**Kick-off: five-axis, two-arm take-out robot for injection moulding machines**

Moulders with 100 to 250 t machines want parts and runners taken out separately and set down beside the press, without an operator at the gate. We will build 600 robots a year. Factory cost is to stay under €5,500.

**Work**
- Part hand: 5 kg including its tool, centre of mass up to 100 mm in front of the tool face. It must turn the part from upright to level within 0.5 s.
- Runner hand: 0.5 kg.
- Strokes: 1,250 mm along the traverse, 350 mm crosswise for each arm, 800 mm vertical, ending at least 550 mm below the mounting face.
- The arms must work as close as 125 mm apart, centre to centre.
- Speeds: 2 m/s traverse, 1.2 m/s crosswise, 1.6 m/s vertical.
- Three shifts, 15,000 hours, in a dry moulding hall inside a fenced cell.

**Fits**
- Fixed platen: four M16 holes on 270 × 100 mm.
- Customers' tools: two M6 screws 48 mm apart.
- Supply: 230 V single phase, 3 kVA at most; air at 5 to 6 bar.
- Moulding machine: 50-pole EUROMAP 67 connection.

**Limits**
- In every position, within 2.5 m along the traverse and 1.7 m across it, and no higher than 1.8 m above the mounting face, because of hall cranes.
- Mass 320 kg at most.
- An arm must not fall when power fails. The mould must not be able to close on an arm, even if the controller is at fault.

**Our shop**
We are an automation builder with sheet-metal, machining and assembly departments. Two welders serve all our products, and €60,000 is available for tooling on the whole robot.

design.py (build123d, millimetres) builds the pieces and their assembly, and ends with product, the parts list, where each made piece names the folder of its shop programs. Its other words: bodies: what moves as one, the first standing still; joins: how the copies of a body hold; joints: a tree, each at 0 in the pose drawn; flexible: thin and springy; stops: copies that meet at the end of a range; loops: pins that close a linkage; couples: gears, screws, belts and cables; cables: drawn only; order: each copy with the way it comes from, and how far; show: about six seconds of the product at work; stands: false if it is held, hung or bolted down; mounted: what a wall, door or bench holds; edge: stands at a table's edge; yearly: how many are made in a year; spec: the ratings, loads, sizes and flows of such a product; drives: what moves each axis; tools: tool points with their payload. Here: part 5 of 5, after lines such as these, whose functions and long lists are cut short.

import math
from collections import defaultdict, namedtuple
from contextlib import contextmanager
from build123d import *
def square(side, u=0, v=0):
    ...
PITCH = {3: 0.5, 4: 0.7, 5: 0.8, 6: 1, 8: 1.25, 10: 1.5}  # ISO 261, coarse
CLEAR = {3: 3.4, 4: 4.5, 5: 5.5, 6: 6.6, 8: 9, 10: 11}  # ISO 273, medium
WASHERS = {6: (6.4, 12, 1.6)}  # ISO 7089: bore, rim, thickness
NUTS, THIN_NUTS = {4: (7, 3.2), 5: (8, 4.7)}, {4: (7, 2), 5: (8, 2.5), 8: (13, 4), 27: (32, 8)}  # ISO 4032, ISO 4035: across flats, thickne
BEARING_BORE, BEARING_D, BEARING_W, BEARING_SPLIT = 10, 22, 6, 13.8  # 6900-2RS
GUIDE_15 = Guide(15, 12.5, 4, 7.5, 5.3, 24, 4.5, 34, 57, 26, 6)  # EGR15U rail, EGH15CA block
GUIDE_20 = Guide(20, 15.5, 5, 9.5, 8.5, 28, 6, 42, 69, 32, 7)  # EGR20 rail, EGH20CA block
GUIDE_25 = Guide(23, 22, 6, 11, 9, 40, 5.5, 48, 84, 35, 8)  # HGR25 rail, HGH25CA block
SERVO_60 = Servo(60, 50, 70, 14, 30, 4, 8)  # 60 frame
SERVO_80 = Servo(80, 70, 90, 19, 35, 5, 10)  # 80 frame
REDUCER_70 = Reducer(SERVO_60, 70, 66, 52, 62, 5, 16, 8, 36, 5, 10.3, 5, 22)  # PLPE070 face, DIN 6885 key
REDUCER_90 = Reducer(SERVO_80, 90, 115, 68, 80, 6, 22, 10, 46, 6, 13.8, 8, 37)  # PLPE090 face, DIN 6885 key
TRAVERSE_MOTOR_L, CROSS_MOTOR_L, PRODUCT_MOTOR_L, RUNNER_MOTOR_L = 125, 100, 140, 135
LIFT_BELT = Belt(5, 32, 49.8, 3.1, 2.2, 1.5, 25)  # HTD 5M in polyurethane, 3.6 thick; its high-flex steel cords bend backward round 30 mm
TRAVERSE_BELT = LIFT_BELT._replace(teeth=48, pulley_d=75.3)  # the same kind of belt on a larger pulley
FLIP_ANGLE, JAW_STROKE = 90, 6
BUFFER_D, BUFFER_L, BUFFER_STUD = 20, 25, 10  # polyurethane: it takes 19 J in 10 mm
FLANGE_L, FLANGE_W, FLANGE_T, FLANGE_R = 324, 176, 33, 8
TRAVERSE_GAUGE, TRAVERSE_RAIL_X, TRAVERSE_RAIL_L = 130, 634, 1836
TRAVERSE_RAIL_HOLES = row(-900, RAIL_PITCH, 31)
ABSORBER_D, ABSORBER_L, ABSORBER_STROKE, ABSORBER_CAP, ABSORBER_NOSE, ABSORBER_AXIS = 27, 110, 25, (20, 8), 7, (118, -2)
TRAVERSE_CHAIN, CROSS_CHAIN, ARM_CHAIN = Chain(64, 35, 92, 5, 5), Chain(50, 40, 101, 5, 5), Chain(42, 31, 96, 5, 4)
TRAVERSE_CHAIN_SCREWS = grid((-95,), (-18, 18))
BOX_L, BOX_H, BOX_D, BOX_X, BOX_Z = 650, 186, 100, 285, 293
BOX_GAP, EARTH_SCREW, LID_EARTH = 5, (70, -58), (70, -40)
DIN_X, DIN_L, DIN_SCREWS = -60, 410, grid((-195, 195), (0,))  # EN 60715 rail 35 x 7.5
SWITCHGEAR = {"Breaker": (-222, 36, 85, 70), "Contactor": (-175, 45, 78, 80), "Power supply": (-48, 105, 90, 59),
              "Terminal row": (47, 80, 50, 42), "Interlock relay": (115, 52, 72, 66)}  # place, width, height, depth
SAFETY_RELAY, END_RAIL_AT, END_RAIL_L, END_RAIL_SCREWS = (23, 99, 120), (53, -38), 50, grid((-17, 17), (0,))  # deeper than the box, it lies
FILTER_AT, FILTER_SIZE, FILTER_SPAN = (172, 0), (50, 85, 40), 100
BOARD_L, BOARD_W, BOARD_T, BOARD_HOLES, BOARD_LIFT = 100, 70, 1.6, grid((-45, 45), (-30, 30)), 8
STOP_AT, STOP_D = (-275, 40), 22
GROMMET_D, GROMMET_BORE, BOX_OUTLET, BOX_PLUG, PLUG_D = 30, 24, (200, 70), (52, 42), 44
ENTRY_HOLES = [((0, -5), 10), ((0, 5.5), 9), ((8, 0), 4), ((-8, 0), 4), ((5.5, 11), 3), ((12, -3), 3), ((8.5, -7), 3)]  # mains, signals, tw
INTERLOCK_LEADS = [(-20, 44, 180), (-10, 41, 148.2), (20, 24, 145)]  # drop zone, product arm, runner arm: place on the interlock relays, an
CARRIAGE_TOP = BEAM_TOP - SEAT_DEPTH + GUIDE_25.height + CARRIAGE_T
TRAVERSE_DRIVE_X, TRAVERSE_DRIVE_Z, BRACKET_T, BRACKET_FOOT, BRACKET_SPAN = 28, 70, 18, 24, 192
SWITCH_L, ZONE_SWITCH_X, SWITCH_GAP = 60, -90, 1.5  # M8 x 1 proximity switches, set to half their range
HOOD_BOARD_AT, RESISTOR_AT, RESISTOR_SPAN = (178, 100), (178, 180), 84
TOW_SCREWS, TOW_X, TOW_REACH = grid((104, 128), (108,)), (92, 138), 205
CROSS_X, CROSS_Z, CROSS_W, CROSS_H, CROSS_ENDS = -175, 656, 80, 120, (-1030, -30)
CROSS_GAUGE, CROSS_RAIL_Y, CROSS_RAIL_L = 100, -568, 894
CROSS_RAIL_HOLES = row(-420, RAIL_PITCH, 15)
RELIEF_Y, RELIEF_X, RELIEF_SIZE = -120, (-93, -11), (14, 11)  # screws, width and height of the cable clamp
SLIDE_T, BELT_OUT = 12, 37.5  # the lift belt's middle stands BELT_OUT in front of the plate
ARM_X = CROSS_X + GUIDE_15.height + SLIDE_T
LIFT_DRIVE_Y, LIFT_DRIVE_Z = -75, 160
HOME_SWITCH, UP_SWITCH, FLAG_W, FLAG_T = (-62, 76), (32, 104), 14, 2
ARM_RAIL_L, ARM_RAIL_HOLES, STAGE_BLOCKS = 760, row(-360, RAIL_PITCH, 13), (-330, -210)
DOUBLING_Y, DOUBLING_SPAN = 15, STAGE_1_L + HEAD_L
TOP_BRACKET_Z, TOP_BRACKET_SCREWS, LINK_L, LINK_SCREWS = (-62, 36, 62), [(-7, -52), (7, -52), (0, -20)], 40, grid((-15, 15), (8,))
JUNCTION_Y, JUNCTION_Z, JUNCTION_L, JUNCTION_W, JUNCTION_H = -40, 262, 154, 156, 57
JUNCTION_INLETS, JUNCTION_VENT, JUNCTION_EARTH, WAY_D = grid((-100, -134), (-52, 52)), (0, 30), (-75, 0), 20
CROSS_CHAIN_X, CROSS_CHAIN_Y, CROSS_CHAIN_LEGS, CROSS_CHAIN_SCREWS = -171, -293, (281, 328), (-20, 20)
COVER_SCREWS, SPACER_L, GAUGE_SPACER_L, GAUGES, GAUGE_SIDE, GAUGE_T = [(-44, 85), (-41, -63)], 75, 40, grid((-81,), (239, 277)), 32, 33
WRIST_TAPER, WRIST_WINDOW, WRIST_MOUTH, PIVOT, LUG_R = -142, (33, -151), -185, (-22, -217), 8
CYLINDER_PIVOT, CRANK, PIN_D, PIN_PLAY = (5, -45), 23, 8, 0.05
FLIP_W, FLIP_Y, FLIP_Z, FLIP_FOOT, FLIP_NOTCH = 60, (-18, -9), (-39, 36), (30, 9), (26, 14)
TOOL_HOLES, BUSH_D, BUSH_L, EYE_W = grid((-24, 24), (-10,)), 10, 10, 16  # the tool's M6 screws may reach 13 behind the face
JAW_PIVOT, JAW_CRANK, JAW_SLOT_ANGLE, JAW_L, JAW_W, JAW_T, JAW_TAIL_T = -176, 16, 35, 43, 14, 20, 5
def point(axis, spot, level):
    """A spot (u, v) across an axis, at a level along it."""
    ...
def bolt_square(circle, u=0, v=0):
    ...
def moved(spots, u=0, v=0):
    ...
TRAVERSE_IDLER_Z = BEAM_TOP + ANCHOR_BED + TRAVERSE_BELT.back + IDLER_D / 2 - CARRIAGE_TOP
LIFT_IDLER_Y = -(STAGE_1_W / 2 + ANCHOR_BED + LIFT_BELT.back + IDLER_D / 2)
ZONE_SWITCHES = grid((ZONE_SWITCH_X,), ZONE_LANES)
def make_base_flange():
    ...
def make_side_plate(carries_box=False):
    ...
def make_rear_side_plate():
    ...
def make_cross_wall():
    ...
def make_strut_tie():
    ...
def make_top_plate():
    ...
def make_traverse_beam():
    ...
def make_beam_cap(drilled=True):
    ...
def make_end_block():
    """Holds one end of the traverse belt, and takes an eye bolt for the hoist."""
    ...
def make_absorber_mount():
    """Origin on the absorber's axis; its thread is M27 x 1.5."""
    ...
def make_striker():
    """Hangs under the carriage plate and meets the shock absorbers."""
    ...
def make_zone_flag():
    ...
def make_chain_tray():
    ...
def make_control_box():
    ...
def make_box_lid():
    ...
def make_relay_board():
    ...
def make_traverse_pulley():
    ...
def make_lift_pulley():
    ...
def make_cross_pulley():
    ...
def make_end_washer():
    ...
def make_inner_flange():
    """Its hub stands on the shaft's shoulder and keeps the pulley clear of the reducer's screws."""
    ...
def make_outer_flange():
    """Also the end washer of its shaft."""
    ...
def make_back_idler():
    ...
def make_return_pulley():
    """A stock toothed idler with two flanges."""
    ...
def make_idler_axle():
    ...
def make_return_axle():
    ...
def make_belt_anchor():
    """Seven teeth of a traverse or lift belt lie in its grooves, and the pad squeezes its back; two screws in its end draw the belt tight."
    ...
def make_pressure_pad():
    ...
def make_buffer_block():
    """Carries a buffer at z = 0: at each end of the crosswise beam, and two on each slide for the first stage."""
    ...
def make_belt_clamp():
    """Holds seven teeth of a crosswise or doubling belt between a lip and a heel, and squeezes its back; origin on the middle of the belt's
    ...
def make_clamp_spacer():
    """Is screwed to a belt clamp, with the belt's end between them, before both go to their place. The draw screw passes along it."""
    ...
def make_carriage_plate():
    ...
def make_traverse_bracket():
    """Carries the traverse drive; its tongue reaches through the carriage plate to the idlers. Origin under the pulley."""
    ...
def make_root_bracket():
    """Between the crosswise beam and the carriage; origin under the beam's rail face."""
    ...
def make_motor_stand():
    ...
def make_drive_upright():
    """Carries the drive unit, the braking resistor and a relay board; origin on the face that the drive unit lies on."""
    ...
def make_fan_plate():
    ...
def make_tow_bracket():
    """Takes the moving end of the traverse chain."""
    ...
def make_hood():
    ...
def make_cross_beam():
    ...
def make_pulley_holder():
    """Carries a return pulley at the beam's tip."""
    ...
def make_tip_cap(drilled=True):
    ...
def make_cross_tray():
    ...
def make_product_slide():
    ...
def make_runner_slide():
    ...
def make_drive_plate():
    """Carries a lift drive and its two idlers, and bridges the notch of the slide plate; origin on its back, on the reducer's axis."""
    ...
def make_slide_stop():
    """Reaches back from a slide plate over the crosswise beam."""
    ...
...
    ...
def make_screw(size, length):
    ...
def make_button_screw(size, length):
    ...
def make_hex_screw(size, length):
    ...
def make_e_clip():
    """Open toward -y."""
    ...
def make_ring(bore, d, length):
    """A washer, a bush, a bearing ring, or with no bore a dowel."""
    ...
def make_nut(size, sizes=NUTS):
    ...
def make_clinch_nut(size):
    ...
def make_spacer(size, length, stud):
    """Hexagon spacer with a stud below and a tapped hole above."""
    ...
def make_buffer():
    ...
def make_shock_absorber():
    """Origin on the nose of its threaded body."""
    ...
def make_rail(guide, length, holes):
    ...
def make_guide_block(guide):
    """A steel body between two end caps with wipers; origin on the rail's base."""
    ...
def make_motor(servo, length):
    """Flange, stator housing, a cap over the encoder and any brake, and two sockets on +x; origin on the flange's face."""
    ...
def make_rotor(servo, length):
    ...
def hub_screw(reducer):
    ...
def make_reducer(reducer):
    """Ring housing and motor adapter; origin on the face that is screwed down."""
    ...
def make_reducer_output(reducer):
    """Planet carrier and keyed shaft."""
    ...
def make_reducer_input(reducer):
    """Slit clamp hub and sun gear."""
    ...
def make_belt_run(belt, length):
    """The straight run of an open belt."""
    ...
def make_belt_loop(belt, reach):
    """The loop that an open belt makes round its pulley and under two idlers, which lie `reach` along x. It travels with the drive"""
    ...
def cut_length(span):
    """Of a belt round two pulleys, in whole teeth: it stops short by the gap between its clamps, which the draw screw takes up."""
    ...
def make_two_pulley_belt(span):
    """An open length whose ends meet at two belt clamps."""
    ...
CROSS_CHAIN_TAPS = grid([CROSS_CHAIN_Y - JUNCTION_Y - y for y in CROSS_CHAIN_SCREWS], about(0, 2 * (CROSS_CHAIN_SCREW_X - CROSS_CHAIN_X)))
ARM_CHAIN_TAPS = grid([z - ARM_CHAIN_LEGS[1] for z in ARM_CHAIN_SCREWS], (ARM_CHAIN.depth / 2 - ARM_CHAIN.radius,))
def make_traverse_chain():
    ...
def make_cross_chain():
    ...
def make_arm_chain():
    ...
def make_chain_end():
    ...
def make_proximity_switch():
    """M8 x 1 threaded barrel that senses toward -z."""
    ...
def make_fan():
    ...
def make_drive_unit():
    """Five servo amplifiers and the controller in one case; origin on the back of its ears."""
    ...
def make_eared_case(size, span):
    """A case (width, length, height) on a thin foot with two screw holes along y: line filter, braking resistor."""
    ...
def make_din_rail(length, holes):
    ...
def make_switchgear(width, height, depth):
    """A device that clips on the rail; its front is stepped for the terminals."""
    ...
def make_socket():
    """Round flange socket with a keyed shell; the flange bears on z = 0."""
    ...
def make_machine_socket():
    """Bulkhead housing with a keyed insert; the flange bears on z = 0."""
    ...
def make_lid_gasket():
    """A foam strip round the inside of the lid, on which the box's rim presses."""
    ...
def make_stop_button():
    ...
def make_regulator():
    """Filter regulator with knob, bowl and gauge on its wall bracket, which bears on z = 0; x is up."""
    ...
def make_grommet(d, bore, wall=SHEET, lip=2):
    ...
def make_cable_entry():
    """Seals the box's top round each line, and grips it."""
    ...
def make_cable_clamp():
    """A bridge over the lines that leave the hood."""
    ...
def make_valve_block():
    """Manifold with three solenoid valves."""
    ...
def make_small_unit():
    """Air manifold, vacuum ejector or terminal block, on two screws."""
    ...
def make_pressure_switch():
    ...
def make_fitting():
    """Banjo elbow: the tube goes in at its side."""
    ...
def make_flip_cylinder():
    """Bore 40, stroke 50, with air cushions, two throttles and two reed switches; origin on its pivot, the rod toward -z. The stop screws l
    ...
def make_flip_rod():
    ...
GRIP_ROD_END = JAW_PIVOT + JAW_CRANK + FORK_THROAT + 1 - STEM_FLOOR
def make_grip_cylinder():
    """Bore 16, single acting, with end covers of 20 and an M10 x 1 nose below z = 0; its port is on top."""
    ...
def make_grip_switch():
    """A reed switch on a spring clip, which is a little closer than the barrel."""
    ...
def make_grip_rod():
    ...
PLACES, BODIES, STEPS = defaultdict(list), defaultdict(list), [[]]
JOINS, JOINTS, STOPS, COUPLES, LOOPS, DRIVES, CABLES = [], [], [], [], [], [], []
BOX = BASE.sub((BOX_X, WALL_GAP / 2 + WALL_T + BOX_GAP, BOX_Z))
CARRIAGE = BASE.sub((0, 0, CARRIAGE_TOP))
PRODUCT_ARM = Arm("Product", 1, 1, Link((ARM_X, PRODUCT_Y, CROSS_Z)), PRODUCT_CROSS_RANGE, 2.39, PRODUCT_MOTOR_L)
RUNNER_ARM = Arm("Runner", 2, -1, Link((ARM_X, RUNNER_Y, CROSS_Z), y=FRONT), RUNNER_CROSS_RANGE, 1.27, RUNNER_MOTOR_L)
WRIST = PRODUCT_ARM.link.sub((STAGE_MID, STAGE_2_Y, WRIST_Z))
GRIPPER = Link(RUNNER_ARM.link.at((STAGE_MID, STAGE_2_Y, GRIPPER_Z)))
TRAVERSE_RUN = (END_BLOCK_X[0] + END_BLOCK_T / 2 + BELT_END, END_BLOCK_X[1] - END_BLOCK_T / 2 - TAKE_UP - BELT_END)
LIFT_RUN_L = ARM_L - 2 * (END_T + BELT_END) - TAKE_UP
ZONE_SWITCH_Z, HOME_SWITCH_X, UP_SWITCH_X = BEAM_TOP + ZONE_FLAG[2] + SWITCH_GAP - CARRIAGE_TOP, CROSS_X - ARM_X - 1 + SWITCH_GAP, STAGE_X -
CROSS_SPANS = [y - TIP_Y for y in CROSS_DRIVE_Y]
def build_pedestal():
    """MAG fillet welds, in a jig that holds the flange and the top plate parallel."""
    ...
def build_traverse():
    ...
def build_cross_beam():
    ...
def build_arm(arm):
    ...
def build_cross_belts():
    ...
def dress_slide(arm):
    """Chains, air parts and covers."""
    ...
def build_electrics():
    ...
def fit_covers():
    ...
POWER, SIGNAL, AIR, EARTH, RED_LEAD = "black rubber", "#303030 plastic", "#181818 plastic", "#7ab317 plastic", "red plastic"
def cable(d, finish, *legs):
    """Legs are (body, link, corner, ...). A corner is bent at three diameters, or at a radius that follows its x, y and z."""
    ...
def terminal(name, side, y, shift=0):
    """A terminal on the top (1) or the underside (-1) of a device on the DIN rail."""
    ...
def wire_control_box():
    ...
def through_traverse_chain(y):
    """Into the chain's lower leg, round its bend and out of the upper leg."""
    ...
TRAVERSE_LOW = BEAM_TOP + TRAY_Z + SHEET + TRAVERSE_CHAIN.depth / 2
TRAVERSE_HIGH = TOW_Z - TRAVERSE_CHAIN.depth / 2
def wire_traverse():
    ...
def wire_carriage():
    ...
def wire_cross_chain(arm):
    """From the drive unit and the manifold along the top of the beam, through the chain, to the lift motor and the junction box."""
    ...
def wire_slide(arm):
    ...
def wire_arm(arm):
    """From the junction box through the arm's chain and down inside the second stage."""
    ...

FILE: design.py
def wire_interlock():
    """The drop zone's switch and both up switches: each lead passes under the drive unit and runs unbroken to the interlock relays."""
    def lead(k, x, z, spots, *slide):
        (shift, out, lane), (u, v), rise = INTERLOCK_LEADS[k], moved([ENTRY_HOLES[4 + k][0]], *BOX_OUTLET)[0], TRAVERSE_LOW - BOX_Z
        start = terminal("Interlock relay", 1, out, shift)
        cable(3, SIGNAL, ("frame", BOX, start, (*start[:2], 52), (u, v, 52), (u, v, rise - 20), (BOX_OUTLET[0] + 150, lane - BOX.at().Y, rise)), through_traverse_chain(lane),
              ("carriage", CARRIAGE, (TOW_X[1], lane, TRAVERSE_HIGH), (-30, lane, TRAVERSE_HIGH), (x, lane, z), *spots), *slide)

    drop = ZONE_SWITCHES[1]
    lead(0, -80, 30, [(-80, 60, 30), (*drop, 30), (*drop, ZONE_SWITCH_Z + SWITCH_L)])
    # In the crosswise chains and on the beam an up switch's lead lies in the groove between the encoder's line and the signals', 4 above their middles.
    lane, radius = CROSS_CHAIN_X - 7, CROSS_CHAIN.radius - CROSS_CHAIN.depth / 2 - 4
    high, bend = JUNCTION_Z - CROSS_CHAIN.depth / 2 - 4, CROSS_CHAIN_Y - radius
    low, lying = high - 2 * radius, CROSS_Z + CROSS_H / 2 + 9 - CARRIAGE_TOP
    chain_x, chain_z = ARM_X + lane, CROSS_Z + low - CARRIAGE_TOP
    (y, level), tail = UP_SWITCH, UP_SWITCH_X - SWITCH_L
    for arm in (PRODUCT_ARM, RUNNER_ARM):
        if arm is PRODUCT_ARM:
            rise_x, x, z, turn = -116, -222.5, 170, (-560, -650)
        else:
            rise_x, x, z, turn = -100, -236.5, 156, (-527, -527)
        lead(arm.number, rise_x, 34, [(rise_x, -16, 34), (rise_x, -16, z), (rise_x, -44, z), (x, -44, z), (x, -80, z - 1), (x, RELIEF_Y + 12, lying), (x, turn[0], lying), (chain_x, turn[1], chain_z)],
             (f"{arm.name} slide", arm.link, (lane, CROSS_CHAIN_Y + CROSS_CHAIN_LEGS[1] - 20, low), (lane, bend, low, radius), (lane, bend, high, radius), (lane, 4, high),
              (lane + 18, 2, 222), (-50, 2, 190), (-50, y, level), (tail, y, level)))


def route_cables():
    wire_control_box()
    wire_traverse()
    wire_carriage()
    wire_interlock()
    for arm in (PRODUCT_ARM, RUNNER_ARM):
        wire_cross_chain(arm)
        wire_slide(arm)
        wire_arm(arm)


def build():
    build_pedestal()
    build_traverse()
    build_cross_beam()
    build_arm(RUNNER_ARM)
    build_arm(PRODUCT_ARM)
    build_cross_belts()
    dress_slide(RUNNER_ARM)
    dress_slide(PRODUCT_ARM)
    build_electrics()
    fit_covers()
    route_cables()


def copies(piece, shape):
    return [place * shape for place in PLACES[piece]]

# ================================================================ words for the list of pieces
S235, DC01, BAR, STAINLESS = "mild steel S235", "steel DC01", "free-cutting steel 11SMnPb30", "stainless steel 303"
PLATE, PROFILE, ABS = "aluminium 6061-T6", "aluminium 6063-T6", "ABS"
WHITE, DARK, WHITE_ABS, BLACK_PLASTIC, RUBBER = "#f0f0f0 paint", "#45474a paint", "#f4f4f4 plastic", "#1b1b1b plastic", "black rubber"
ANODISED, GREY, BLACK, ZINC, BLACKENED, STEEL = "aluminium", "#9a9a9a anodised aluminium", "#161616 anodised aluminium", "zinc steel", "blackened steel", "stainless steel"


def made(folder, material, finish):
    return {"folder": folder, "material": material, "finish": finish}


def unit(name, material, finish, grams=None, threads=None):
    return {"bought": name, "material": material, "finish": finish, **({"grams": grams} if grams else {}), **({"threads": threads} if threads else {})}


def female(size, axis, spots, start, end, pitch=None):
    return [{"male": False, "d": size, "pitch": pitch or PITCH[size], "from": point(axis, spot, start), "to": point(axis, spot, end)} for spot in spots]


def male(size, start, end, pitch=None):
    return [{**thread, "male": True} for thread in female(size, "z", [(0, 0)], start, end, pitch)]


def block_threads(guide):
    return female(guide.screw, "z", square(guide.span), guide.height, guide.height - guide.thread)


def reducer_threads(reducer):
    servo, back = reducer.servo, -reducer.length
    return female(reducer.screw, "z", bolt_square(reducer.circle), 0, -2.5 * reducer.screw) + female(servo.screw, "z", bolt_square(servo.circle), back, back + 3 * servo.screw)


def shaft_thread(reducer):
    return female(reducer.end_screw, "z", [(0, 0)], reducer.reach, reducer.reach - 2.5 * reducer.end_screw)


def spacer_threads(size, length, stud):
    return male(size, 0, -stud) + female(size, "z", [(0, 0)], length, length - 2 * size)


if __name__ == "__main__":
    build()
    assembly = Compound(children=[
        *copies("Base flange", make_base_flange()),  # Base flange
        *copies("Side plate", make_side_plate()),  # Side plate
        *copies("Rear side plate", make_rear_side_plate()),  # Rear side plate
        *copies("Cross wall", make_cross_wall()),  # Cross wall
        *copies("Strut tie", make_strut_tie()),  # Strut tie
        *copies("Top plate", make_top_plate()),  # Top plate
        *copies("Traverse beam", make_traverse_beam()),  # Traverse beam
        *copies("Beam cap", make_beam_cap()),  # Beam cap
        *copies("End block", make_end_block()),  # End block
        *copies("Absorber mount", make_absorber_mount()),  # Absorber mount
        *copies("Striker", make_striker()),  # Striker
        *copies("Zone flag", make_zone_flag()),  # Zone flag
        *copies("Chain tray", make_chain_tray()),  # Chain tray
        *copies("Control box", make_control_box()),  # Control box
        *copies("Box lid", make_box_lid()),  # Box lid
        *copies("Relay board", make_relay_board()),  # Relay board
        *copies("Traverse pulley", make_traverse_pulley()),  # Traverse pulley
        *copies("Lift pulley", make_lift_pulley()),  # Lift pulley
        *copies("Cross pulley", make_cross_pulley()),  # Cross pulley
        *copies("End washer", make_end_washer()),  # End washer
        *copies("Inner flange", make_inner_flange()),  # Inner flange
        *copies("Outer flange", make_outer_flange()),  # Outer flange
        *copies("Back idler", make_back_idler()),  # Back idler
        *copies("Idler axle", make_idler_axle()),  # Idler axle
        *copies("Return axle", make_return_axle()),  # Return axle
        *copies("Belt anchor", make_belt_anchor()),  # Belt anchor
        *copies("Pressure pad", make_pressure_pad()),  # Pressure pad
        *copies("Belt clamp", make_belt_clamp()),  # Belt clamp
        *copies("Clamp spacer", make_clamp_spacer()),  # Clamp spacer
        *copies("Carriage plate", make_carriage_plate()),  # Carriage plate
        *copies("Traverse bracket", make_traverse_bracket()),  # Traverse bracket
        *copies("Root bracket", make_root_bracket()),  # Root bracket
        *copies("Motor stand", make_motor_stand()),  # Motor stand
        *copies("Drive upright", make_drive_upright()),  # Drive upright
        *copies("Fan plate", make_fan_plate()),  # Fan plate
        *copies("Tow bracket", make_tow_bracket()),  # Tow bracket
        *copies("Hood", make_hood()),  # Hood
        *copies("Cross beam", make_cross_beam()),  # Cross beam
        *copies("Pulley holder", make_pulley_holder()),  # Pulley holder
        *copies("Tip cap", make_tip_cap()),  # Tip cap
        *copies("Cross tray", make_cross_tray()),  # Cross tray
        *copies("Product slide plate", make_product_slide()),  # Product slide plate
        *copies("Runner slide plate", make_runner_slide()),  # Runner slide plate
        *copies("Drive plate", make_drive_plate()),  # Drive plate
        *copies("Slide stop", make_slide_stop()),  # Slide stop
        *copies("Spacing bar", make_spacing_bar()),  # Spacing bar
        *copies("Spacing anvil", make_spacing_anvil()),  # Spacing anvil
        *copies("Buffer block", make_buffer_block()),  # Buffer block
        *copies("Doubling post", make_doubling_post()),  # Doubling post
        *copies("Junction box", make_junction_box()),  # Junction box
        *copies("Junction lid", make_junction_lid()),  # Junction lid
        *copies("Chain foot", make_chain_foot()),  # Chain foot
        *copies("Product cover", make_product_cover()),  # Product cover
        *copies("Runner cover", make_runner_cover()),  # Runner cover
        *copies("First stage", make_first_stage()),  # First stage
        *copies("Pulley block", make_pulley_block()),  # Pulley block
        *copies("End plate", make_end_plate()),  # End plate
        *copies("Arm cover", make_arm_cover()),  # Arm cover
        *copies("Product stage", make_product_stage()),  # Product stage
        *copies("Runner stage", make_runner_stage()),  # Runner stage
        *copies("Stage anchor", make_stage_anchor()),  # Stage anchor
        *copies("Up flag", make_up_flag()),  # Up flag
        *copies("Product top bracket", make_product_bracket()),  # Product top bracket
        *copies("Runner top bracket", make_runner_bracket()),  # Runner top bracket
        *copies("Wrist housing", make_wrist_housing()),  # Wrist housing
        *copies("Wrist pin", make_wrist_pin()),  # Wrist pin
        *copies("Flip plate", make_flip_plate()),  # Flip plate
        *copies("Crosspiece", make_crosspiece()),  # Crosspiece
        *copies("Gripper stem", make_gripper_stem()),  # Gripper stem
        *copies("Jaw", make_jaw()),  # Jaw
        *copies("Rod fork", make_rod_fork()),  # Rod fork
        *copies("Traverse rail", make_rail(GUIDE_25, TRAVERSE_RAIL_L, TRAVERSE_RAIL_HOLES)),  # Traverse rail
        *copies("Traverse block", make_guide_block(GUIDE_25)),  # Traverse block
        *copies("Cross rail", make_rail(GUIDE_15, CROSS_RAIL_L, CROSS_RAIL_HOLES)),  # Cross rail
        *copies("Second rail", make_rail(GUIDE_15, ARM_RAIL_L, ARM_RAIL_HOLES)),  # Second rail
        *copies("Block 15", make_guide_block(GUIDE_15)),  # Block 15
        *copies("Main rail", make_rail(GUIDE_20, ARM_RAIL_L, ARM_RAIL_HOLES)),  # Main rail
        *copies("Block 20", make_guide_block(GUIDE_20)),  # Block 20
        *copies("Traverse motor", make_motor(SERVO_80, TRAVERSE_MOTOR_L)),  # Traverse motor
        *copies("Traverse motor rotor", make_rotor(SERVO_80, TRAVERSE_MOTOR_L)),  # Traverse motor rotor
        *copies("Cross motor", make_motor(SERVO_60, CROSS_MOTOR_L)),  # Cross motor
        *copies("Cross motor rotor", make_rotor(SERVO_60, CROSS_MOTOR_L)),  # Cross motor rotor
        *copies("Product motor", make_motor(SERVO_80, PRODUCT_MOTOR_L)),  # Product motor
        *copies("Product motor rotor", make_rotor(SERVO_80, PRODUCT_MOTOR_L)),  # Product motor rotor
        *copies("Runner motor", make_motor(SERVO_80, RUNNER_MOTOR_L)),  # Runner motor
        *copies("Runner motor rotor", make_rotor(SERVO_80, RUNNER_MOTOR_L)),  # Runner motor rotor
        *copies("Traverse reducer", make_reducer(REDUCER_90)),  # Traverse reducer
        *copies("Traverse reducer input", make_reducer_input(REDUCER_90)),  # Traverse reducer input
        *copies("Traverse reducer output", make_reducer_output(REDUCER_90)),  # Traverse reducer output
        *copies("Cross reducer", make_reducer(REDUCER_70)),  # Cross reducer
        *copies("Cross reducer input", make_reducer_input(REDUCER_70)),  # Cross reducer input
        *copies("Cross reducer output", make_reducer_output(REDUCER_70)),  # Cross reducer output
        *copies("Lift reducer", make_reducer(REDUCER_90)),  # Lift reducer
        *copies("Lift reducer input", make_reducer_input(REDUCER_90)),  # Lift reducer input
        *copies("Lift reducer output", make_reducer_output(REDUCER_90)),  # Lift reducer output
        *copies("Traverse belt", make_belt_run(TRAVERSE_BELT, TRAVERSE_RUN[1] - TRAVERSE_RUN[0])),  # Traverse belt
        *copies("Traverse belt loop", make_belt_loop(TRAVERSE_BELT, TRAVERSE_DRIVE_Z - TRAVERSE_IDLER_Z)),  # Traverse belt loop
        *copies("Lift belt", make_belt_run(LIFT_BELT, LIFT_RUN_L)),  # Lift belt
        *copies("Lift belt loop", make_belt_loop(LIFT_BELT, LIFT_IDLER_Y - LIFT_DRIVE_Y)),  # Lift belt loop
        *copies("Doubling belt", make_two_pulley_belt(DOUBLING_SPAN)),  # Doubling belt
        *copies("Cross belt 1", make_two_pulley_belt(CROSS_SPANS[0])),  # Cross belt 1
        *copies("Cross belt 2", make_two_pulley_belt(CROSS_SPANS[1])),  # Cross belt 2
        *copies("Return pulley", make_return_pulley()),  # Return pulley
        *copies("Bearing inner ring", make_ring(BEARING_BORE, BEARING_SPLIT, BEARING_W)),  # Bearing inner ring
        *copies("Bearing outer ring", make_ring(BEARING_SPLIT + 0.1, BEARING_D, BEARING_W)),  # Bearing outer ring
        *copies("Buffer", make_buffer()),  # Buffer
        *copies("Shock absorber", make_shock_absorber()),  # Shock absorber
        *copies("Absorber nut", make_nut(ABSORBER_D, THIN_NUTS)),  # Absorber nut
        *copies("Traverse chain", make_traverse_chain()),  # Traverse chain
        *copies("Cross chain", make_cross_chain()),  # Cross chain
        *copies("Arm chain", make_arm_chain()),  # Arm chain
        *copies("Chain end", make_chain_end()),  # Chain end
        *copies("Proximity switch", make_proximity_switch()),  # Proximity switch
        *copies("Fan", make_fan()),  # Fan
        *copies("Drive unit", make_drive_unit()),  # Drive unit
        *copies("Braking resistor", make_eared_case((36, 68, 20), RESISTOR_SPAN)),  # Braking resistor
        *copies("Line filter", make_eared_case(FILTER_SIZE, FILTER_SPAN)),  # Line filter
        *copies("DIN rail", make_din_rail(DIN_L, DIN_SCREWS)),  # DIN rail
        *copies("End rail", make_din_rail(END_RAIL_L, END_RAIL_SCREWS)),  # End rail
        *copies("Breaker", make_switchgear(*SWITCHGEAR["Breaker"][1:])),  # Breaker
        *copies("Contactor", make_switchgear(*SWITCHGEAR["Contactor"][1:])),  # Contactor
        *copies("Power supply", make_switchgear(*SWITCHGEAR["Power supply"][1:])),  # Power supply
        *copies("Safety relay", make_switchgear(*SAFETY_RELAY)),  # Safety relay
        *copies("Interlock relay", make_switchgear(*SWITCHGEAR["Interlock relay"][1:])),  # Interlock relay
        *copies("Terminal row", make_switchgear(*SWITCHGEAR["Terminal row"][1:])),  # Terminal row
        *copies("Mains socket", make_socket()),  # Mains socket
        *copies("Machine socket", make_machine_socket()),  # Machine socket
        *copies("Pendant socket", make_socket()),  # Pendant socket
        *copies("Stop button", make_stop_button()),  # Stop button
        *copies("Stop button nut", make_ring(STOP_D, 29, 6)),  # Stop button nut
        *copies("Filter regulator", make_regulator()),  # Filter regulator
        *copies("Large grommet", make_cable_entry()),  # Large grommet
        *copies("Small grommet", make_grommet(GROMMET_BORE, GROMMET_BORE - 4)),  # Small grommet
        *copies("Long grommet", make_grommet(WAY_D, WAY_D - 3, SLIDE_T, 1.5)),  # Long grommet
        *copies("Cable clamp", make_cable_clamp()),  # Cable clamp
        *copies("Blind grommet", make_grommet(PLUG_D, 0)),  # Blind grommet
        *copies("Floor plug", make_grommet(GROMMET_D, 0)),  # Floor plug
        *copies("Lid gasket", make_lid_gasket()),  # Lid gasket
        *copies("Valve block", make_valve_block()),  # Valve block
        *copies("Vacuum ejector", make_small_unit()),  # Vacuum ejector
        *copies("Air manifold", make_small_unit()),  # Air manifold
        *copies("Terminal block", make_small_unit()),  # Terminal block
        *copies("Pressure switch", make_pressure_switch()),  # Pressure switch
        *copies("Push-in fitting", make_fitting()),  # Push-in fitting
        *copies("Flip cylinder", make_flip_cylinder()),  # Flip cylinder
        *copies("Flip cylinder rod", make_flip_rod()),  # Flip cylinder rod
        *copies("Grip cylinder", make_grip_cylinder()),  # Grip cylinder
        *copies("Grip cylinder rod", make_grip_rod()),  # Grip cylinder rod
        *copies("Grip switch", make_grip_switch()),  # Grip switch
        *copies("Bush", make_ring(PIN_D + PIN_PLAY, BUSH_D, BUSH_L)),  # Bush
        *copies("Cover spacer", make_spacer(5, SPACER_L, 10)),  # Cover spacer
        *copies("Gauge spacer", make_spacer(5, GAUGE_SPACER_L, 10)),  # Gauge spacer
        *copies("Board spacer", make_spacer(3, BOARD_LIFT, 4)),  # Board spacer
        *copies("Box spacer", make_ring(CLEAR[6], 16, BOX_GAP)),  # Box spacer
        *copies("Earth lug", make_ring(4.3, 12, 1)),  # Earth lug
        *copies("Nut M4", make_nut(4)),  # Nut M4
        *copies("Nut M5", make_nut(5)),  # Nut M5
        *copies("Thin nut M4", make_nut(4, THIN_NUTS)),  # Thin nut M4
        *copies("Thin nut M5", make_nut(5, THIN_NUTS)),  # Thin nut M5
        *copies("Switch nut", make_nut(8, THIN_NUTS)),  # Switch nut
        *copies("Clinch nut M3", make_clinch_nut(3)),  # Clinch nut M3
        *copies("Clinch nut M4", make_clinch_nut(4)),  # Clinch nut M4
        *copies("Washer M6", make_ring(*WASHERS[6])),  # Washer M6
        *copies("E-clip", make_e_clip()),  # E-clip
        *copies("Button screw M3x6", make_button_screw(3, 6)),  # Button screw M3x6
        *copies("Button screw M3x8", make_button_screw(3, 8)),  # Button screw M3x8
        *copies("Button screw M4x6", make_button_screw(4, 6)),  # Button screw M4x6
        *copies("Button screw M4x8", make_button_screw(4, 8)),  # Button screw M4x8
        *copies("Button screw M4x10", make_button_screw(4, 10)),  # Button screw M4x10
        *copies("Button screw M4x12", make_button_screw(4, 12)),  # Button screw M4x12
        *copies("Button screw M4x30", make_button_screw(4, 30)),  # Button screw M4x30
        *copies("Button screw M5x10", make_button_screw(5, 10)),  # Button screw M5x10
        *copies("Button screw M5x12", make_button_screw(5, 12)),  # Button screw M5x12
        *copies("Button screw M5x20", make_button_screw(5, 20)),  # Button screw M5x20
        *copies("Button screw M6x16", make_button_screw(6, 16)),  # Button screw M6x16
        *copies("Button screw M6x20", make_button_screw(6, 20)),  # Button screw M6x20
        *copies("Button screw M6x35", make_button_screw(6, 35)),  # Button screw M6x35
        *copies("Dowel 3x16", make_ring(0, 3, 16)),  # Dowel 3x16
        *copies("Dowel 4x24", make_ring(0, 4, 24)),  # Dowel 4x24
        *copies("Dowel 8x20", make_ring(0, 8, 20)),  # Dowel 8x20
        *copies("Dowel 8x40", make_ring(0, 8, 40)),  # Dowel 8x40
        *copies("Hexagon screw M4x8", make_hex_screw(4, 8)),  # Hexagon screw M4x8
        *copies("Screw M3x6", make_screw(3, 6)),  # Screw M3x6
        *copies("Screw M4x10", make_screw(4, 10)),  # Screw M4x10
        *copies("Screw M4x12", make_screw(4, 12)),  # Screw M4x12
        *copies("Screw M4x14", make_screw(4, 14)),  # Screw M4x14
        *copies("Screw M4x16", make_screw(4, 16)),  # Screw M4x16
        *copies("Screw M4x18", make_screw(4, 18)),  # Screw M4x18
        *copies("Screw M4x30", make_screw(4, 30)),  # Screw M4x30
        *copies("Screw M5x12", make_screw(5, 12)),  # Screw M5x12
        *copies("Screw M5x16", make_screw(5, 16)),  # Screw M5x16
        *copies("Screw M5x20", make_screw(5, 20)),  # Screw M5x20
        *copies("Screw M5x25", make_screw(5, 25)),  # Screw M5x25
        *copies("Screw M5x30", make_screw(5, 30)),  # Screw M5x30
        *copies("Screw M5x35", make_screw(5, 35)),  # Screw M5x35
        *copies("Screw M5x40", make_screw(5, 40)),  # Screw M5x40
        *copies("Screw M5x80", make_screw(5, 80)),  # Screw M5x80
        *copies("Screw M5x90", make_screw(5, 90)),  # Screw M5x90
        *copies("Screw M6x20", make_screw(6, 20)),  # Screw M6x20
        *copies("Screw M6x25", make_screw(6, 25)),  # Screw M6x25
        *copies("Screw M6x30", make_screw(6, 30)),  # Screw M6x30
        *copies("Screw M6x45", make_screw(6, 45)),  # Screw M6x45
        *copies("Screw M6x110", make_screw(6, 110)),  # Screw M6x110
        *copies("Screw M8x20", make_screw(8, 20)),  # Screw M8x20
        *copies("Screw M8x25", make_screw(8, 25)),  # Screw M8x25
        *copies("Screw M8x30", make_screw(8, 30)),  # Screw M8x30
        *copies("Screw M8x35", make_screw(8, 35)),  # Screw M8x35
        *copies("Screw M8x40", make_screw(8, 40)),  # Screw M8x40
        *copies("Screw M10x30", make_screw(10, 30)),  # Screw M10x30
        *copies("Screw M10x35", make_screw(10, 35)),  # Screw M10x35
    ])

product = {
    "name": "Five-axis two-arm take-out robot for injection moulding machines",
    "yearly": 600,
    "pieces": {
        "Base flange": made("base_flange", S235, WHITE),
        "Side plate": made("side_plate", S235, WHITE),
        "Rear side plate": made("rear_side_plate", S235, WHITE),
        "Cross wall": made("cross_wall", S235, WHITE),
        "Strut tie": made("strut_tie", S235, WHITE),
        "Top plate": made("top_plate", S235, WHITE),
        "Traverse beam": made("traverse_beam", S235, WHITE),
        "Beam cap": made("beam_cap", ABS, WHITE_ABS),
        "End block": made("end_block", PLATE, ANODISED),
        "Absorber mount": made("absorber_mount", S235, BLACKENED),
        "Striker": made("striker", S235, BLACKENED),
        "Zone flag": made("zone_flag", S235, ZINC),
        "Chain tray": made("chain_tray", DC01, WHITE),
        "Control box": made("control_box", DC01, WHITE),
        "Box lid": made("box_lid", DC01, WHITE),
        "Relay board": made("relay_board", "FR4", "green plastic"),
        "Traverse pulley": made("traverse_pulley", PLATE, ANODISED),
        "Lift pulley": made("lift_pulley", PLATE, ANODISED),
        "Cross pulley": made("cross_pulley", PLATE, ANODISED),
        "End washer": made("end_washer", BAR, ZINC),
        "Inner flange": made("inner_flange", BAR, ZINC),
        "Outer flange": made("outer_flange", S235, ZINC),
        "Back idler": made("back_idler", PLATE, ANODISED),
        "Idler axle": made("idler_axle", BAR, BLACKENED),
        "Return axle": made("return_axle", BAR, BLACKENED),
        "Belt anchor": made("belt_anchor", PLATE, GREY),
        "Pressure pad": made("pressure_pad", S235, ZINC),
        "Belt clamp": made("belt_clamp", PLATE, ANODISED),
        "Clamp spacer": made("clamp_spacer", PROFILE, ANODISED),
        "Carriage plate": made("carriage_plate", S235, BLACKENED),
        "Traverse bracket": made("traverse_bracket", PLATE, ANODISED),
        "Root bracket": made("root_bracket", PLATE, ANODISED),
        "Motor stand": made("motor_stand", PROFILE, ANODISED),
        "Drive upright": made("drive_upright", S235, ZINC),
        "Fan plate": made("fan_plate", DC01, DARK),
        "Tow bracket": made("tow_bracket", DC01, ZINC),
        "Hood": made("hood", ABS, WHITE_ABS),
        "Cross beam": made("cross_beam", PROFILE, ANODISED),
        "Pulley holder": made("pulley_holder", PLATE, ANODISED),
        "Tip cap": made("tip_cap", ABS, WHITE_ABS),
        "Cross tray": made("cross_tray", DC01, DARK),
        "Product slide plate": made("product_slide_plate", PLATE, BLACK),
        "Runner slide plate": made("runner_slide_plate", PLATE, BLACK),
        "Drive plate": made("drive_plate", PLATE, BLACK),
        "Slide stop": made("slide_stop", PLATE, BLACK),
        "Spacing bar": made("spacing_bar", PLATE, BLACK),
        "Spacing anvil": made("spacing_anvil", S235, BLACKENED),
        "Buffer block": made("buffer_block", S235, BLACKENED),
        "Doubling post": made("doubling_post", PROFILE, ANODISED),
        "Junction box": made("junction_box", DC01, DARK),
        "Junction lid": made("junction_lid", DC01, DARK),
        "Chain foot": made("chain_foot", DC01, DARK),
        "Product cover": made("product_cover", ABS, WHITE_ABS),
        "Runner cover": made("runner_cover", ABS, WHITE_ABS),
        "First stage": made("first_stage", PROFILE, ANODISED),
        "Pulley block": made("pulley_block", PLATE, ANODISED),
        "End plate": made("end_plate", PLATE, ANODISED),
        "Arm cover": made("arm_cover", "aluminium 5052-H32", WHITE),
        "Product stage": made("product_stage", PROFILE, ANODISED),
        "Runner stage": made("runner_stage", PROFILE, ANODISED),
        "Stage anchor": made("stage_anchor", PROFILE, ANODISED),
        "Up flag": made("up_flag", DC01, ZINC),
        "Product top bracket": made("product_top_bracket", DC01, WHITE),
        "Runner top bracket": made("runner_top_bracket", DC01, WHITE),
        "Wrist housing": made("wrist_housing", PLATE, GREY),
        "Wrist pin": made("wrist_pin", STAINLESS, STEEL),
        "Flip plate": made("flip_plate", PLATE, GREY),
        "Crosspiece": made("crosspiece", PLATE, BLACK),
        "Gripper stem": made("gripper_stem", PLATE, BLACK),
        "Jaw": made("jaw", PLATE, BLACK),
        "Rod fork": made("rod_fork", PLATE, ANODISED),
        "Traverse rail": unit("linear guide rail HGR25 x 1836", "steel", STEEL),
        "Traverse block": unit("linear guide block HGH25CA", "steel", "#55585c paint", threads=block_threads(GUIDE_25)),
        "Cross rail": unit("linear guide rail EGR15U x 894", "steel", STEEL),
        "Second rail": unit("linear guide rail EGR15U x 760", "steel", STEEL),
        "Block 15": unit("linear guide block EGH15CA", "steel", STEEL, threads=block_threads(GUIDE_15)),
        "Main rail": unit("linear guide rail EGR20 x 760", "steel", STEEL),
        "Block 20": unit("linear guide block EGH20CA", "steel", STEEL, threads=block_threads(GUIDE_20)),
        "Traverse motor": unit("AC servo motor 220 V 750 W 2.39 Nm, absolute encoder", "aluminium", "#2e3033 paint", 2000),
        "Traverse motor rotor": unit("AC servo motor 220 V 750 W 2.39 Nm, absolute encoder", "steel", STEEL, 700),
        "Cross motor": unit("AC servo motor 220 V 400 W 1.27 Nm, absolute encoder", "aluminium", "#2e3033 paint", 950),
        "Cross motor rotor": unit("AC servo motor 220 V 400 W 1.27 Nm, absolute encoder", "steel", STEEL, 320),
        "Product motor": unit("AC servo motor 220 V 750 W 2.39 Nm, 24 V brake, absolute encoder", "aluminium", "#2e3033 paint", 2600),
        "Product motor rotor": unit("AC servo motor 220 V 750 W 2.39 Nm, 24 V brake, absolute encoder", "steel", STEEL, 850),
        "Runner motor": unit("AC servo motor 220 V 400 W 1.27 Nm, 24 V brake, absolute encoder", "aluminium", "#2e3033 paint", 2100),
        "Runner motor rotor": unit("AC servo motor 220 V 400 W 1.27 Nm, 24 V brake, absolute encoder", "steel", STEEL, 700),
        "Traverse reducer": unit("planetary reducer 5:1, 90 frame, 1900 N radial", "steel", "#3a3c40 paint", 1600, reducer_threads(REDUCER_90)),
        "Traverse reducer input": unit("planetary reducer 5:1, 90 frame, 1900 N radial", "steel", STEEL, threads=female(REDUCER_90.servo.screw, "y", [hub_screw(REDUCER_90)], -0.5, -13)),
        "Traverse reducer output": unit("planetary reducer 5:1, 90 frame, 1900 N radial", "steel", STEEL, threads=shaft_thread(REDUCER_90)),
        "Cross reducer": unit("planetary reducer 5:1, 70 frame, 1050 N radial", "steel", "#3a3c40 paint", 650, reducer_threads(REDUCER_70)),
        "Cross reducer input": unit("planetary reducer 5:1, 70 frame, 1050 N radial", "steel", STEEL, threads=female(REDUCER_70.servo.screw, "y", [hub_screw(REDUCER_70)], -0.5, -13)),
        "Cross reducer output": unit("planetary reducer 5:1, 70 frame, 1050 N radial", "steel", STEEL, threads=shaft_thread(REDUCER_70)),
        "Lift reducer": unit("planetary reducer 8:1, 90 frame, 1900 N radial", "steel", "#3a3c40 paint", 1600, reducer_threads(REDUCER_90)),
        "Lift reducer input": unit("planetary reducer 8:1, 90 frame, 1900 N radial", "steel", STEEL, threads=female(REDUCER_90.servo.screw, "y", [hub_screw(REDUCER_90)], -0.5, -13)),
        "Lift reducer output": unit("planetary reducer 8:1, 90 frame, 1900 N radial", "steel", STEEL, threads=shaft_thread(REDUCER_90)),
        "Traverse belt": unit("toothed belt HTD 5M x 25, open, polyurethane with high-flex steel cords", "rubber", RUBBER),
        "Traverse belt loop": unit("toothed belt HTD 5M x 25, open, polyurethane with high-flex steel cords", "rubber", RUBBER),
        "Lift belt": unit("toothed belt HTD 5M x 25, open, polyurethane with high-flex steel cords", "rubber", RUBBER),
        "Lift belt loop": unit("toothed belt HTD 5M x 25, open, polyurethane with high-flex steel cords", "rubber", RUBBER),
        "Doubling belt": unit(f"toothed belt HTD 5M x 20, cut to {cut_length(DOUBLING_SPAN)}, polyurethane with high-flex steel cords", "rubber", RUBBER),
        "Cross belt 1": unit(f"toothed belt HTD 5M x 20, cut to {cut_length(CROSS_SPANS[0])}, polyurethane with high-flex steel cords", "rubber", RUBBER),
        "Cross belt 2": unit(f"toothed belt HTD 5M x 20, cut to {cut_length(CROSS_SPANS[1])}, polyurethane with high-flex steel cords", "rubber", RUBBER),
        "Return pulley": unit("toothed idler HTD 5M, 30 teeth, for a 20 mm belt, with flanges and a bore for two 6900 bearings", "aluminium", ANODISED),
        "Bearing inner ring": {"bought": "BEARING 6900"},
        "Bearing outer ring": {"bought": "BEARING 6900"},
        "Buffer": unit("polyurethane buffer 20 x 25 with M6 stud", "rubber", RUBBER, threads=male(6, 0, -BUFFER_STUD)),
        "Shock absorber": unit("safety shock absorber M27 x 1.5, stroke 25, 400 J", "steel", BLACKENED, threads=male(ABSORBER_D, 0, -ABSORBER_L, 1.5)),
        "Absorber nut": unit("lock nut M27 x 1.5", "steel", BLACKENED, threads=female(ABSORBER_D, "z", [(0, 0)], 0, THIN_NUTS[ABSORBER_D][1], 1.5)),
        "Traverse chain": unit("closed drag chain 25 x 54 R78, threaded bushes and a strain-relief comb in its end links", "PA6", BLACK_PLASTIC, threads=female(4, "z", TRAVERSE_CHAIN_SCREWS, -TRAVERSE_CHAIN.radius, TRAVERSE_CHAIN.skin - TRAVERSE_CHAIN.radius)),
        "Cross chain": unit("closed drag chain 30 x 40 R80, threaded bushes and a strain-relief comb in its end links", "PA6", BLACK_PLASTIC, threads=female(4, "z", CROSS_CHAIN_TAPS, CROSS_CHAIN.radius, CROSS_CHAIN.radius - CROSS_CHAIN.skin)),
        "Arm chain": unit("closed drag chain 23 x 32 R80, threaded bushes and a strain-relief comb in its fixed end link", "PA6", BLACK_PLASTIC, threads=[thread for way in (1, -1) for thread in female(4, "y", ARM_CHAIN_TAPS, way * ARM_CHAIN.width / 2, way * (ARM_CHAIN.width / 2 - ARM_CHAIN.side))]),
        "Chain end": unit("end link for drag chain 23 x 32, with threaded bushes and a strain-relief comb", "PA6", BLACK_PLASTIC, threads=female(3, "x", LINK_SCREWS, 0, -6)),
        "Proximity switch": unit("inductive proximity switch M8 x 1, range 3 mm, 24 V PNP", "brass", "nickel", 18, male(8, 0, -SWITCH_L, 1)),
        "Fan": unit("fan 80 x 25, 24 V 2 W, with finger guard", "PBT", "#3a3a3a plastic"),
        "Drive unit": unit("five-axis servo drive and controller, 220 V 3 kVA, with safe torque off, dynamic brakes and two brake outputs", "aluminium", "#4a4e54 paint", 5200),
        "Braking resistor": unit("braking resistor 40 ohm 100 W", "aluminium", ANODISED),
        "Line filter": unit("line filter 250 V 16 A", "steel", "nickel", 380),
        "DIN rail": unit("DIN rail 35 x 7.5, 410 long", "steel", ZINC),
        "End rail": unit("DIN rail 35 x 7.5, 50 long", "steel", ZINC),
        "Breaker": unit("circuit breaker, 2 poles, 230 V C16", "PA6", "light grey plastic", 220),
        "Contactor": unit("contactor 230 V 18 A with mirror contact, 24 V coil", "PA6", "dark grey plastic", 340),
        "Power supply": unit("low-profile DIN rail power supply 230 V to 24 V 150 W", "aluminium", ANODISED, 600),
        "Safety relay": unit("two-channel safety relay 24 V with instant and delayed contacts", "PA6", "yellow plastic", 190),
        "Interlock relay": unit("module of three force-guided relays 24 V", "PA6", "grey plastic", 160),
        "Terminal row": unit("terminal blocks 2.5 mm2 with earth terminals", "PA6", "grey plastic", 180),
        "Mains socket": unit("flange socket, 3 poles, 250 V 25 A", "zinc", "nickel"),
        "Machine socket": unit("bulkhead socket, 50 poles, EUROMAP 67", "zinc", "nickel"),
        "Pendant socket": unit("flange socket, 19 poles, teach pendant", "zinc", "nickel"),
        "Stop button": unit("emergency stop button 22 mm, 2 NC", "PA6", "red plastic", threads=male(STOP_D, 0, -12, 1)),
        "Stop button nut": unit("ring nut M22 x 1", "PA6", BLACK_PLASTIC, threads=female(STOP_D, "z", [(0, 0)], 0, 6, 1)),
        "Filter regulator": unit("air filter regulator G1/4 with gauge", "aluminium", "grey paint", 330),
        "Large grommet": unit("sealing grommet 30 for seven lines, with strain relief", "rubber", RUBBER),
        "Small grommet": unit("grommet 24", "rubber", RUBBER),
        "Long grommet": unit("grommet 20 for a 12 mm wall", "rubber", RUBBER),
        "Cable clamp": unit("cable clamp with rubber insert, strain relief for twelve lines", "PA6", BLACK_PLASTIC),
        "Blind grommet": unit("blind grommet 44", "rubber", RUBBER),
        "Floor plug": unit("blind grommet 30", "rubber", RUBBER),
        "Lid gasket": unit("self-adhesive EPDM foam strip 7 x 3", "foam", RUBBER),
        "Valve block": unit("manifold with three solenoid valves 24 V 2 W", "aluminium", ANODISED, 330),
        "Vacuum ejector": unit("vacuum ejector 60 l/min with silencer", "aluminium", "blue paint"),
        "Air manifold": unit("air manifold with three push-in ports", "aluminium", ANODISED),
        "Terminal block": unit("plug-in terminal block, 12 poles", "PA6", "green plastic"),
        "Pressure switch": unit("digital pressure switch 24 V", "ABS", "#8c8c8c plastic", threads=male(5, 0, -8)),
        "Push-in fitting": unit("push-in elbow M5 for 6 mm tube", "brass", "nickel", threads=male(5, 0, -3)),
        "Flip cylinder": unit("air cylinder 40 x 50 with air cushions, throttles and reed switches", "aluminium", "#4d4d4d paint"),
        "Flip cylinder rod": unit("air cylinder 40 x 50 with air cushions, throttles and reed switches", "steel", STEEL),

        "Grip cylinder": unit("air cylinder 16 x 6, spring return, magnetic piston", "aluminium", STEEL, threads=male(10, 0, -8, 1)),
        "Grip cylinder rod": unit("air cylinder 16 x 6, spring return, magnetic piston", "steel", STEEL, threads=male(5, GRIP_ROD_END + 12, GRIP_ROD_END)),
        "Grip switch": {**unit("reed switch 24 V on a spring clip", "PA6", BLACK_PLASTIC), "flexible": True},
        "Bush": unit("bronze bush 8 x 10 x 10", "bronze", "bronze"),
        "Cover spacer": unit("hexagon spacer M5 x 75", "steel", ZINC, threads=spacer_threads(5, SPACER_L, 10)),
        "Gauge spacer": unit("hexagon spacer M5 x 40", "steel", ZINC, threads=spacer_threads(5, GAUGE_SPACER_L, 10)),
        "Board spacer": unit("hexagon spacer M3 x 8", "brass", "nickel", threads=spacer_threads(3, BOARD_LIFT, 4)),
        "Box spacer": unit("spacer 6.6 x 16 x 5", "steel", ZINC),
        "Earth lug": unit("ring terminal M4 for the earth wire", "copper", "tin"),
        "Nut M4": {"bought": "ISO4032 M4"},
        "Nut M5": {"bought": "ISO4032 M5"},
        "Thin nut M4": {"bought": "ISO4035 M4"},
        "Thin nut M5": {"bought": "ISO4035 M5"},
        "E-clip": {"bought": "DIN6799 6"},
        "Switch nut": {"bought": "ISO4035 M8x1"},
        "Clinch nut M3": {"bought": "CLINCH M3"},
        "Clinch nut M4": {"bought": "CLINCH M4"},
        "Washer M6": {"bought": "ISO7089 M6"},
        **{name: {"bought": f"{standard} {name.split()[-1]}"} for name in PLACES
           for word, standard in (("Screw", "ISO4762"), ("Button screw", "ISO7380"), ("Hexagon screw", "ISO4017"), ("Dowel", "ISO2338")) if name.startswith(word)},
    },
    "bodies": dict(BODIES),
    "joins": JOINS,
    "joints": JOINTS,
    "stops": STOPS,
    "loops": LOOPS,
    "couples": COUPLES,
    "drives": DRIVES,
    "tools": [{"on": "Flip plate-1", "at": tuple(WRIST.at((0, PIVOT[0] + FLIP_Y[0], PIVOT[1]))), "payload_kg": 5},
              {"on": "Gripper stem-1", "at": tuple(GRIPPER.at((0, 0, JAW_PIVOT - JAW_L))), "payload_kg": 0.5}],
    # Supply rails
    #   230 V AC 16 A: mains socket - breaker C16 - line filter - two contactors in series - terminal row - 3 x 2.5 mm2 through the traverse chain - drive unit (3 kVA).
    #   320 V DC link in the drive unit, with its braking resistor (40 ohm).
    #   24 V DC 6 A: power supply behind the filter, ahead of the contactors; terminal row - signal cable through the traverse chain - controller, boards, fans, valves.
    #   Air 6 bar: filter regulator - 8 mm tube through the traverse chain - manifold - a 6 mm tube to each valve block.
    #   Earth: mains socket - terminal row - earth screw of the box; a wire to its lid; a wire to the pedestal and on to the tray, whose screw goes into the beam;
    #   a wire through the traverse chain to the carriage plate; a core to the drive unit and each motor; a wire through each crosswise chain to its junction box.
    # Consumers
    #   Z and Y1 motors 4.5 A, 13.5 A peak; X1, X2 and Y2 motors 2.8 A, 8.4 A peak: an amplifier each (15 A peak), on 4 x 1 mm2 and an encoder cable.
    #   Y1 and Y2 brakes 24 V 0.5 A: the drive unit's monitored brake outputs, each with its varistor; two more cores in their motor cables.
    #   Fans (0.25 A): K1 to K3 of the carriage's board; K4 is spare.
    #   Mould-zone and limit switches: drive unit inputs. Up and drop-zone switches: interlock relays, on unbroken leads of up to 5 m.
    #   Home, spacing, pressure and reed switches and the valves (0.1 A each): terminal block of their slide, signal cable
    #   through its chain. A limit switch or the spacing switch stops its axes at full torque.
    # Stop circuit, category 1
    #   Stop button, pendant stop and the machine's stop and gate contacts: two channels of the safety relay. Its instant contacts make the drive unit brake every axis
    #   (Z from 2.4 m/s in 0.3 s); after 0.5 s its delayed contacts open both contactors and both safe-torque-off lines, and cut the brakes' 24 V. It resets only if
    #   both mirror contacts have closed. On an alarm or a power cut the drive unit shorts the windings of every motor, and the lift brakes fall in.
    # Machine socket, EUROMAP 67
    #   Robot emergency stop: two channels, from the safety relay's instant contacts.
    #   Mould area free: wired past the drive unit and its controller. Both up switches and the drop zone's switch each work a force-guided interlock relay, and the line is closed
    #   only if both arms are up or the carriage is over the drop zone. The controller reads their opening contacts back in every cycle.
    #   Enable mould close (in series with that line), robot operation mode, enable ejector back and enable ejector forward: the four relays of the box's board.
    "cables": CABLES,
    "order": STEPS[0],
    "show": [{"move": {"Y1": 330, "Y2": 330, "grip": JAW_STROKE}, "seconds": 0.9},
             {"move": {"X1": -90, "X2": 70}, "seconds": 0.4},
             {"move": {"grip": 0}, "seconds": 0.2},
             {"move": {"X1": 20, "X2": -20}, "seconds": 0.4},
             {"move": {"Y1": 0, "Y2": 0}, "seconds": 0.8},
             {"move": {"Z": 850, "C": FLIP_ANGLE, "X1": -120}, "seconds": 1.2},
             {"move": {"Y1": 260, "grip": JAW_STROKE}, "seconds": 0.7},
             {"move": {"Y1": 0}, "seconds": 0.6},
             {"move": {"Z": 0, "C": 0, "X1": 0, "X2": 0, "grip": 0}, "seconds": 1.1}],
    # It is bolted to the fixed platen and works inside the cell's fence, whose gate is in the machine's stop circuit: its belts run open.
    "stands": False,
    "mounted": ["Base flange-1"],
    "edge": [0, -1, FLANGE_W / 2 + 20],  # the face of the fixed platen: the arms reach down in front of it
    "spec": {"grams": 290000, "volts": 230, "watts": 3000},
}
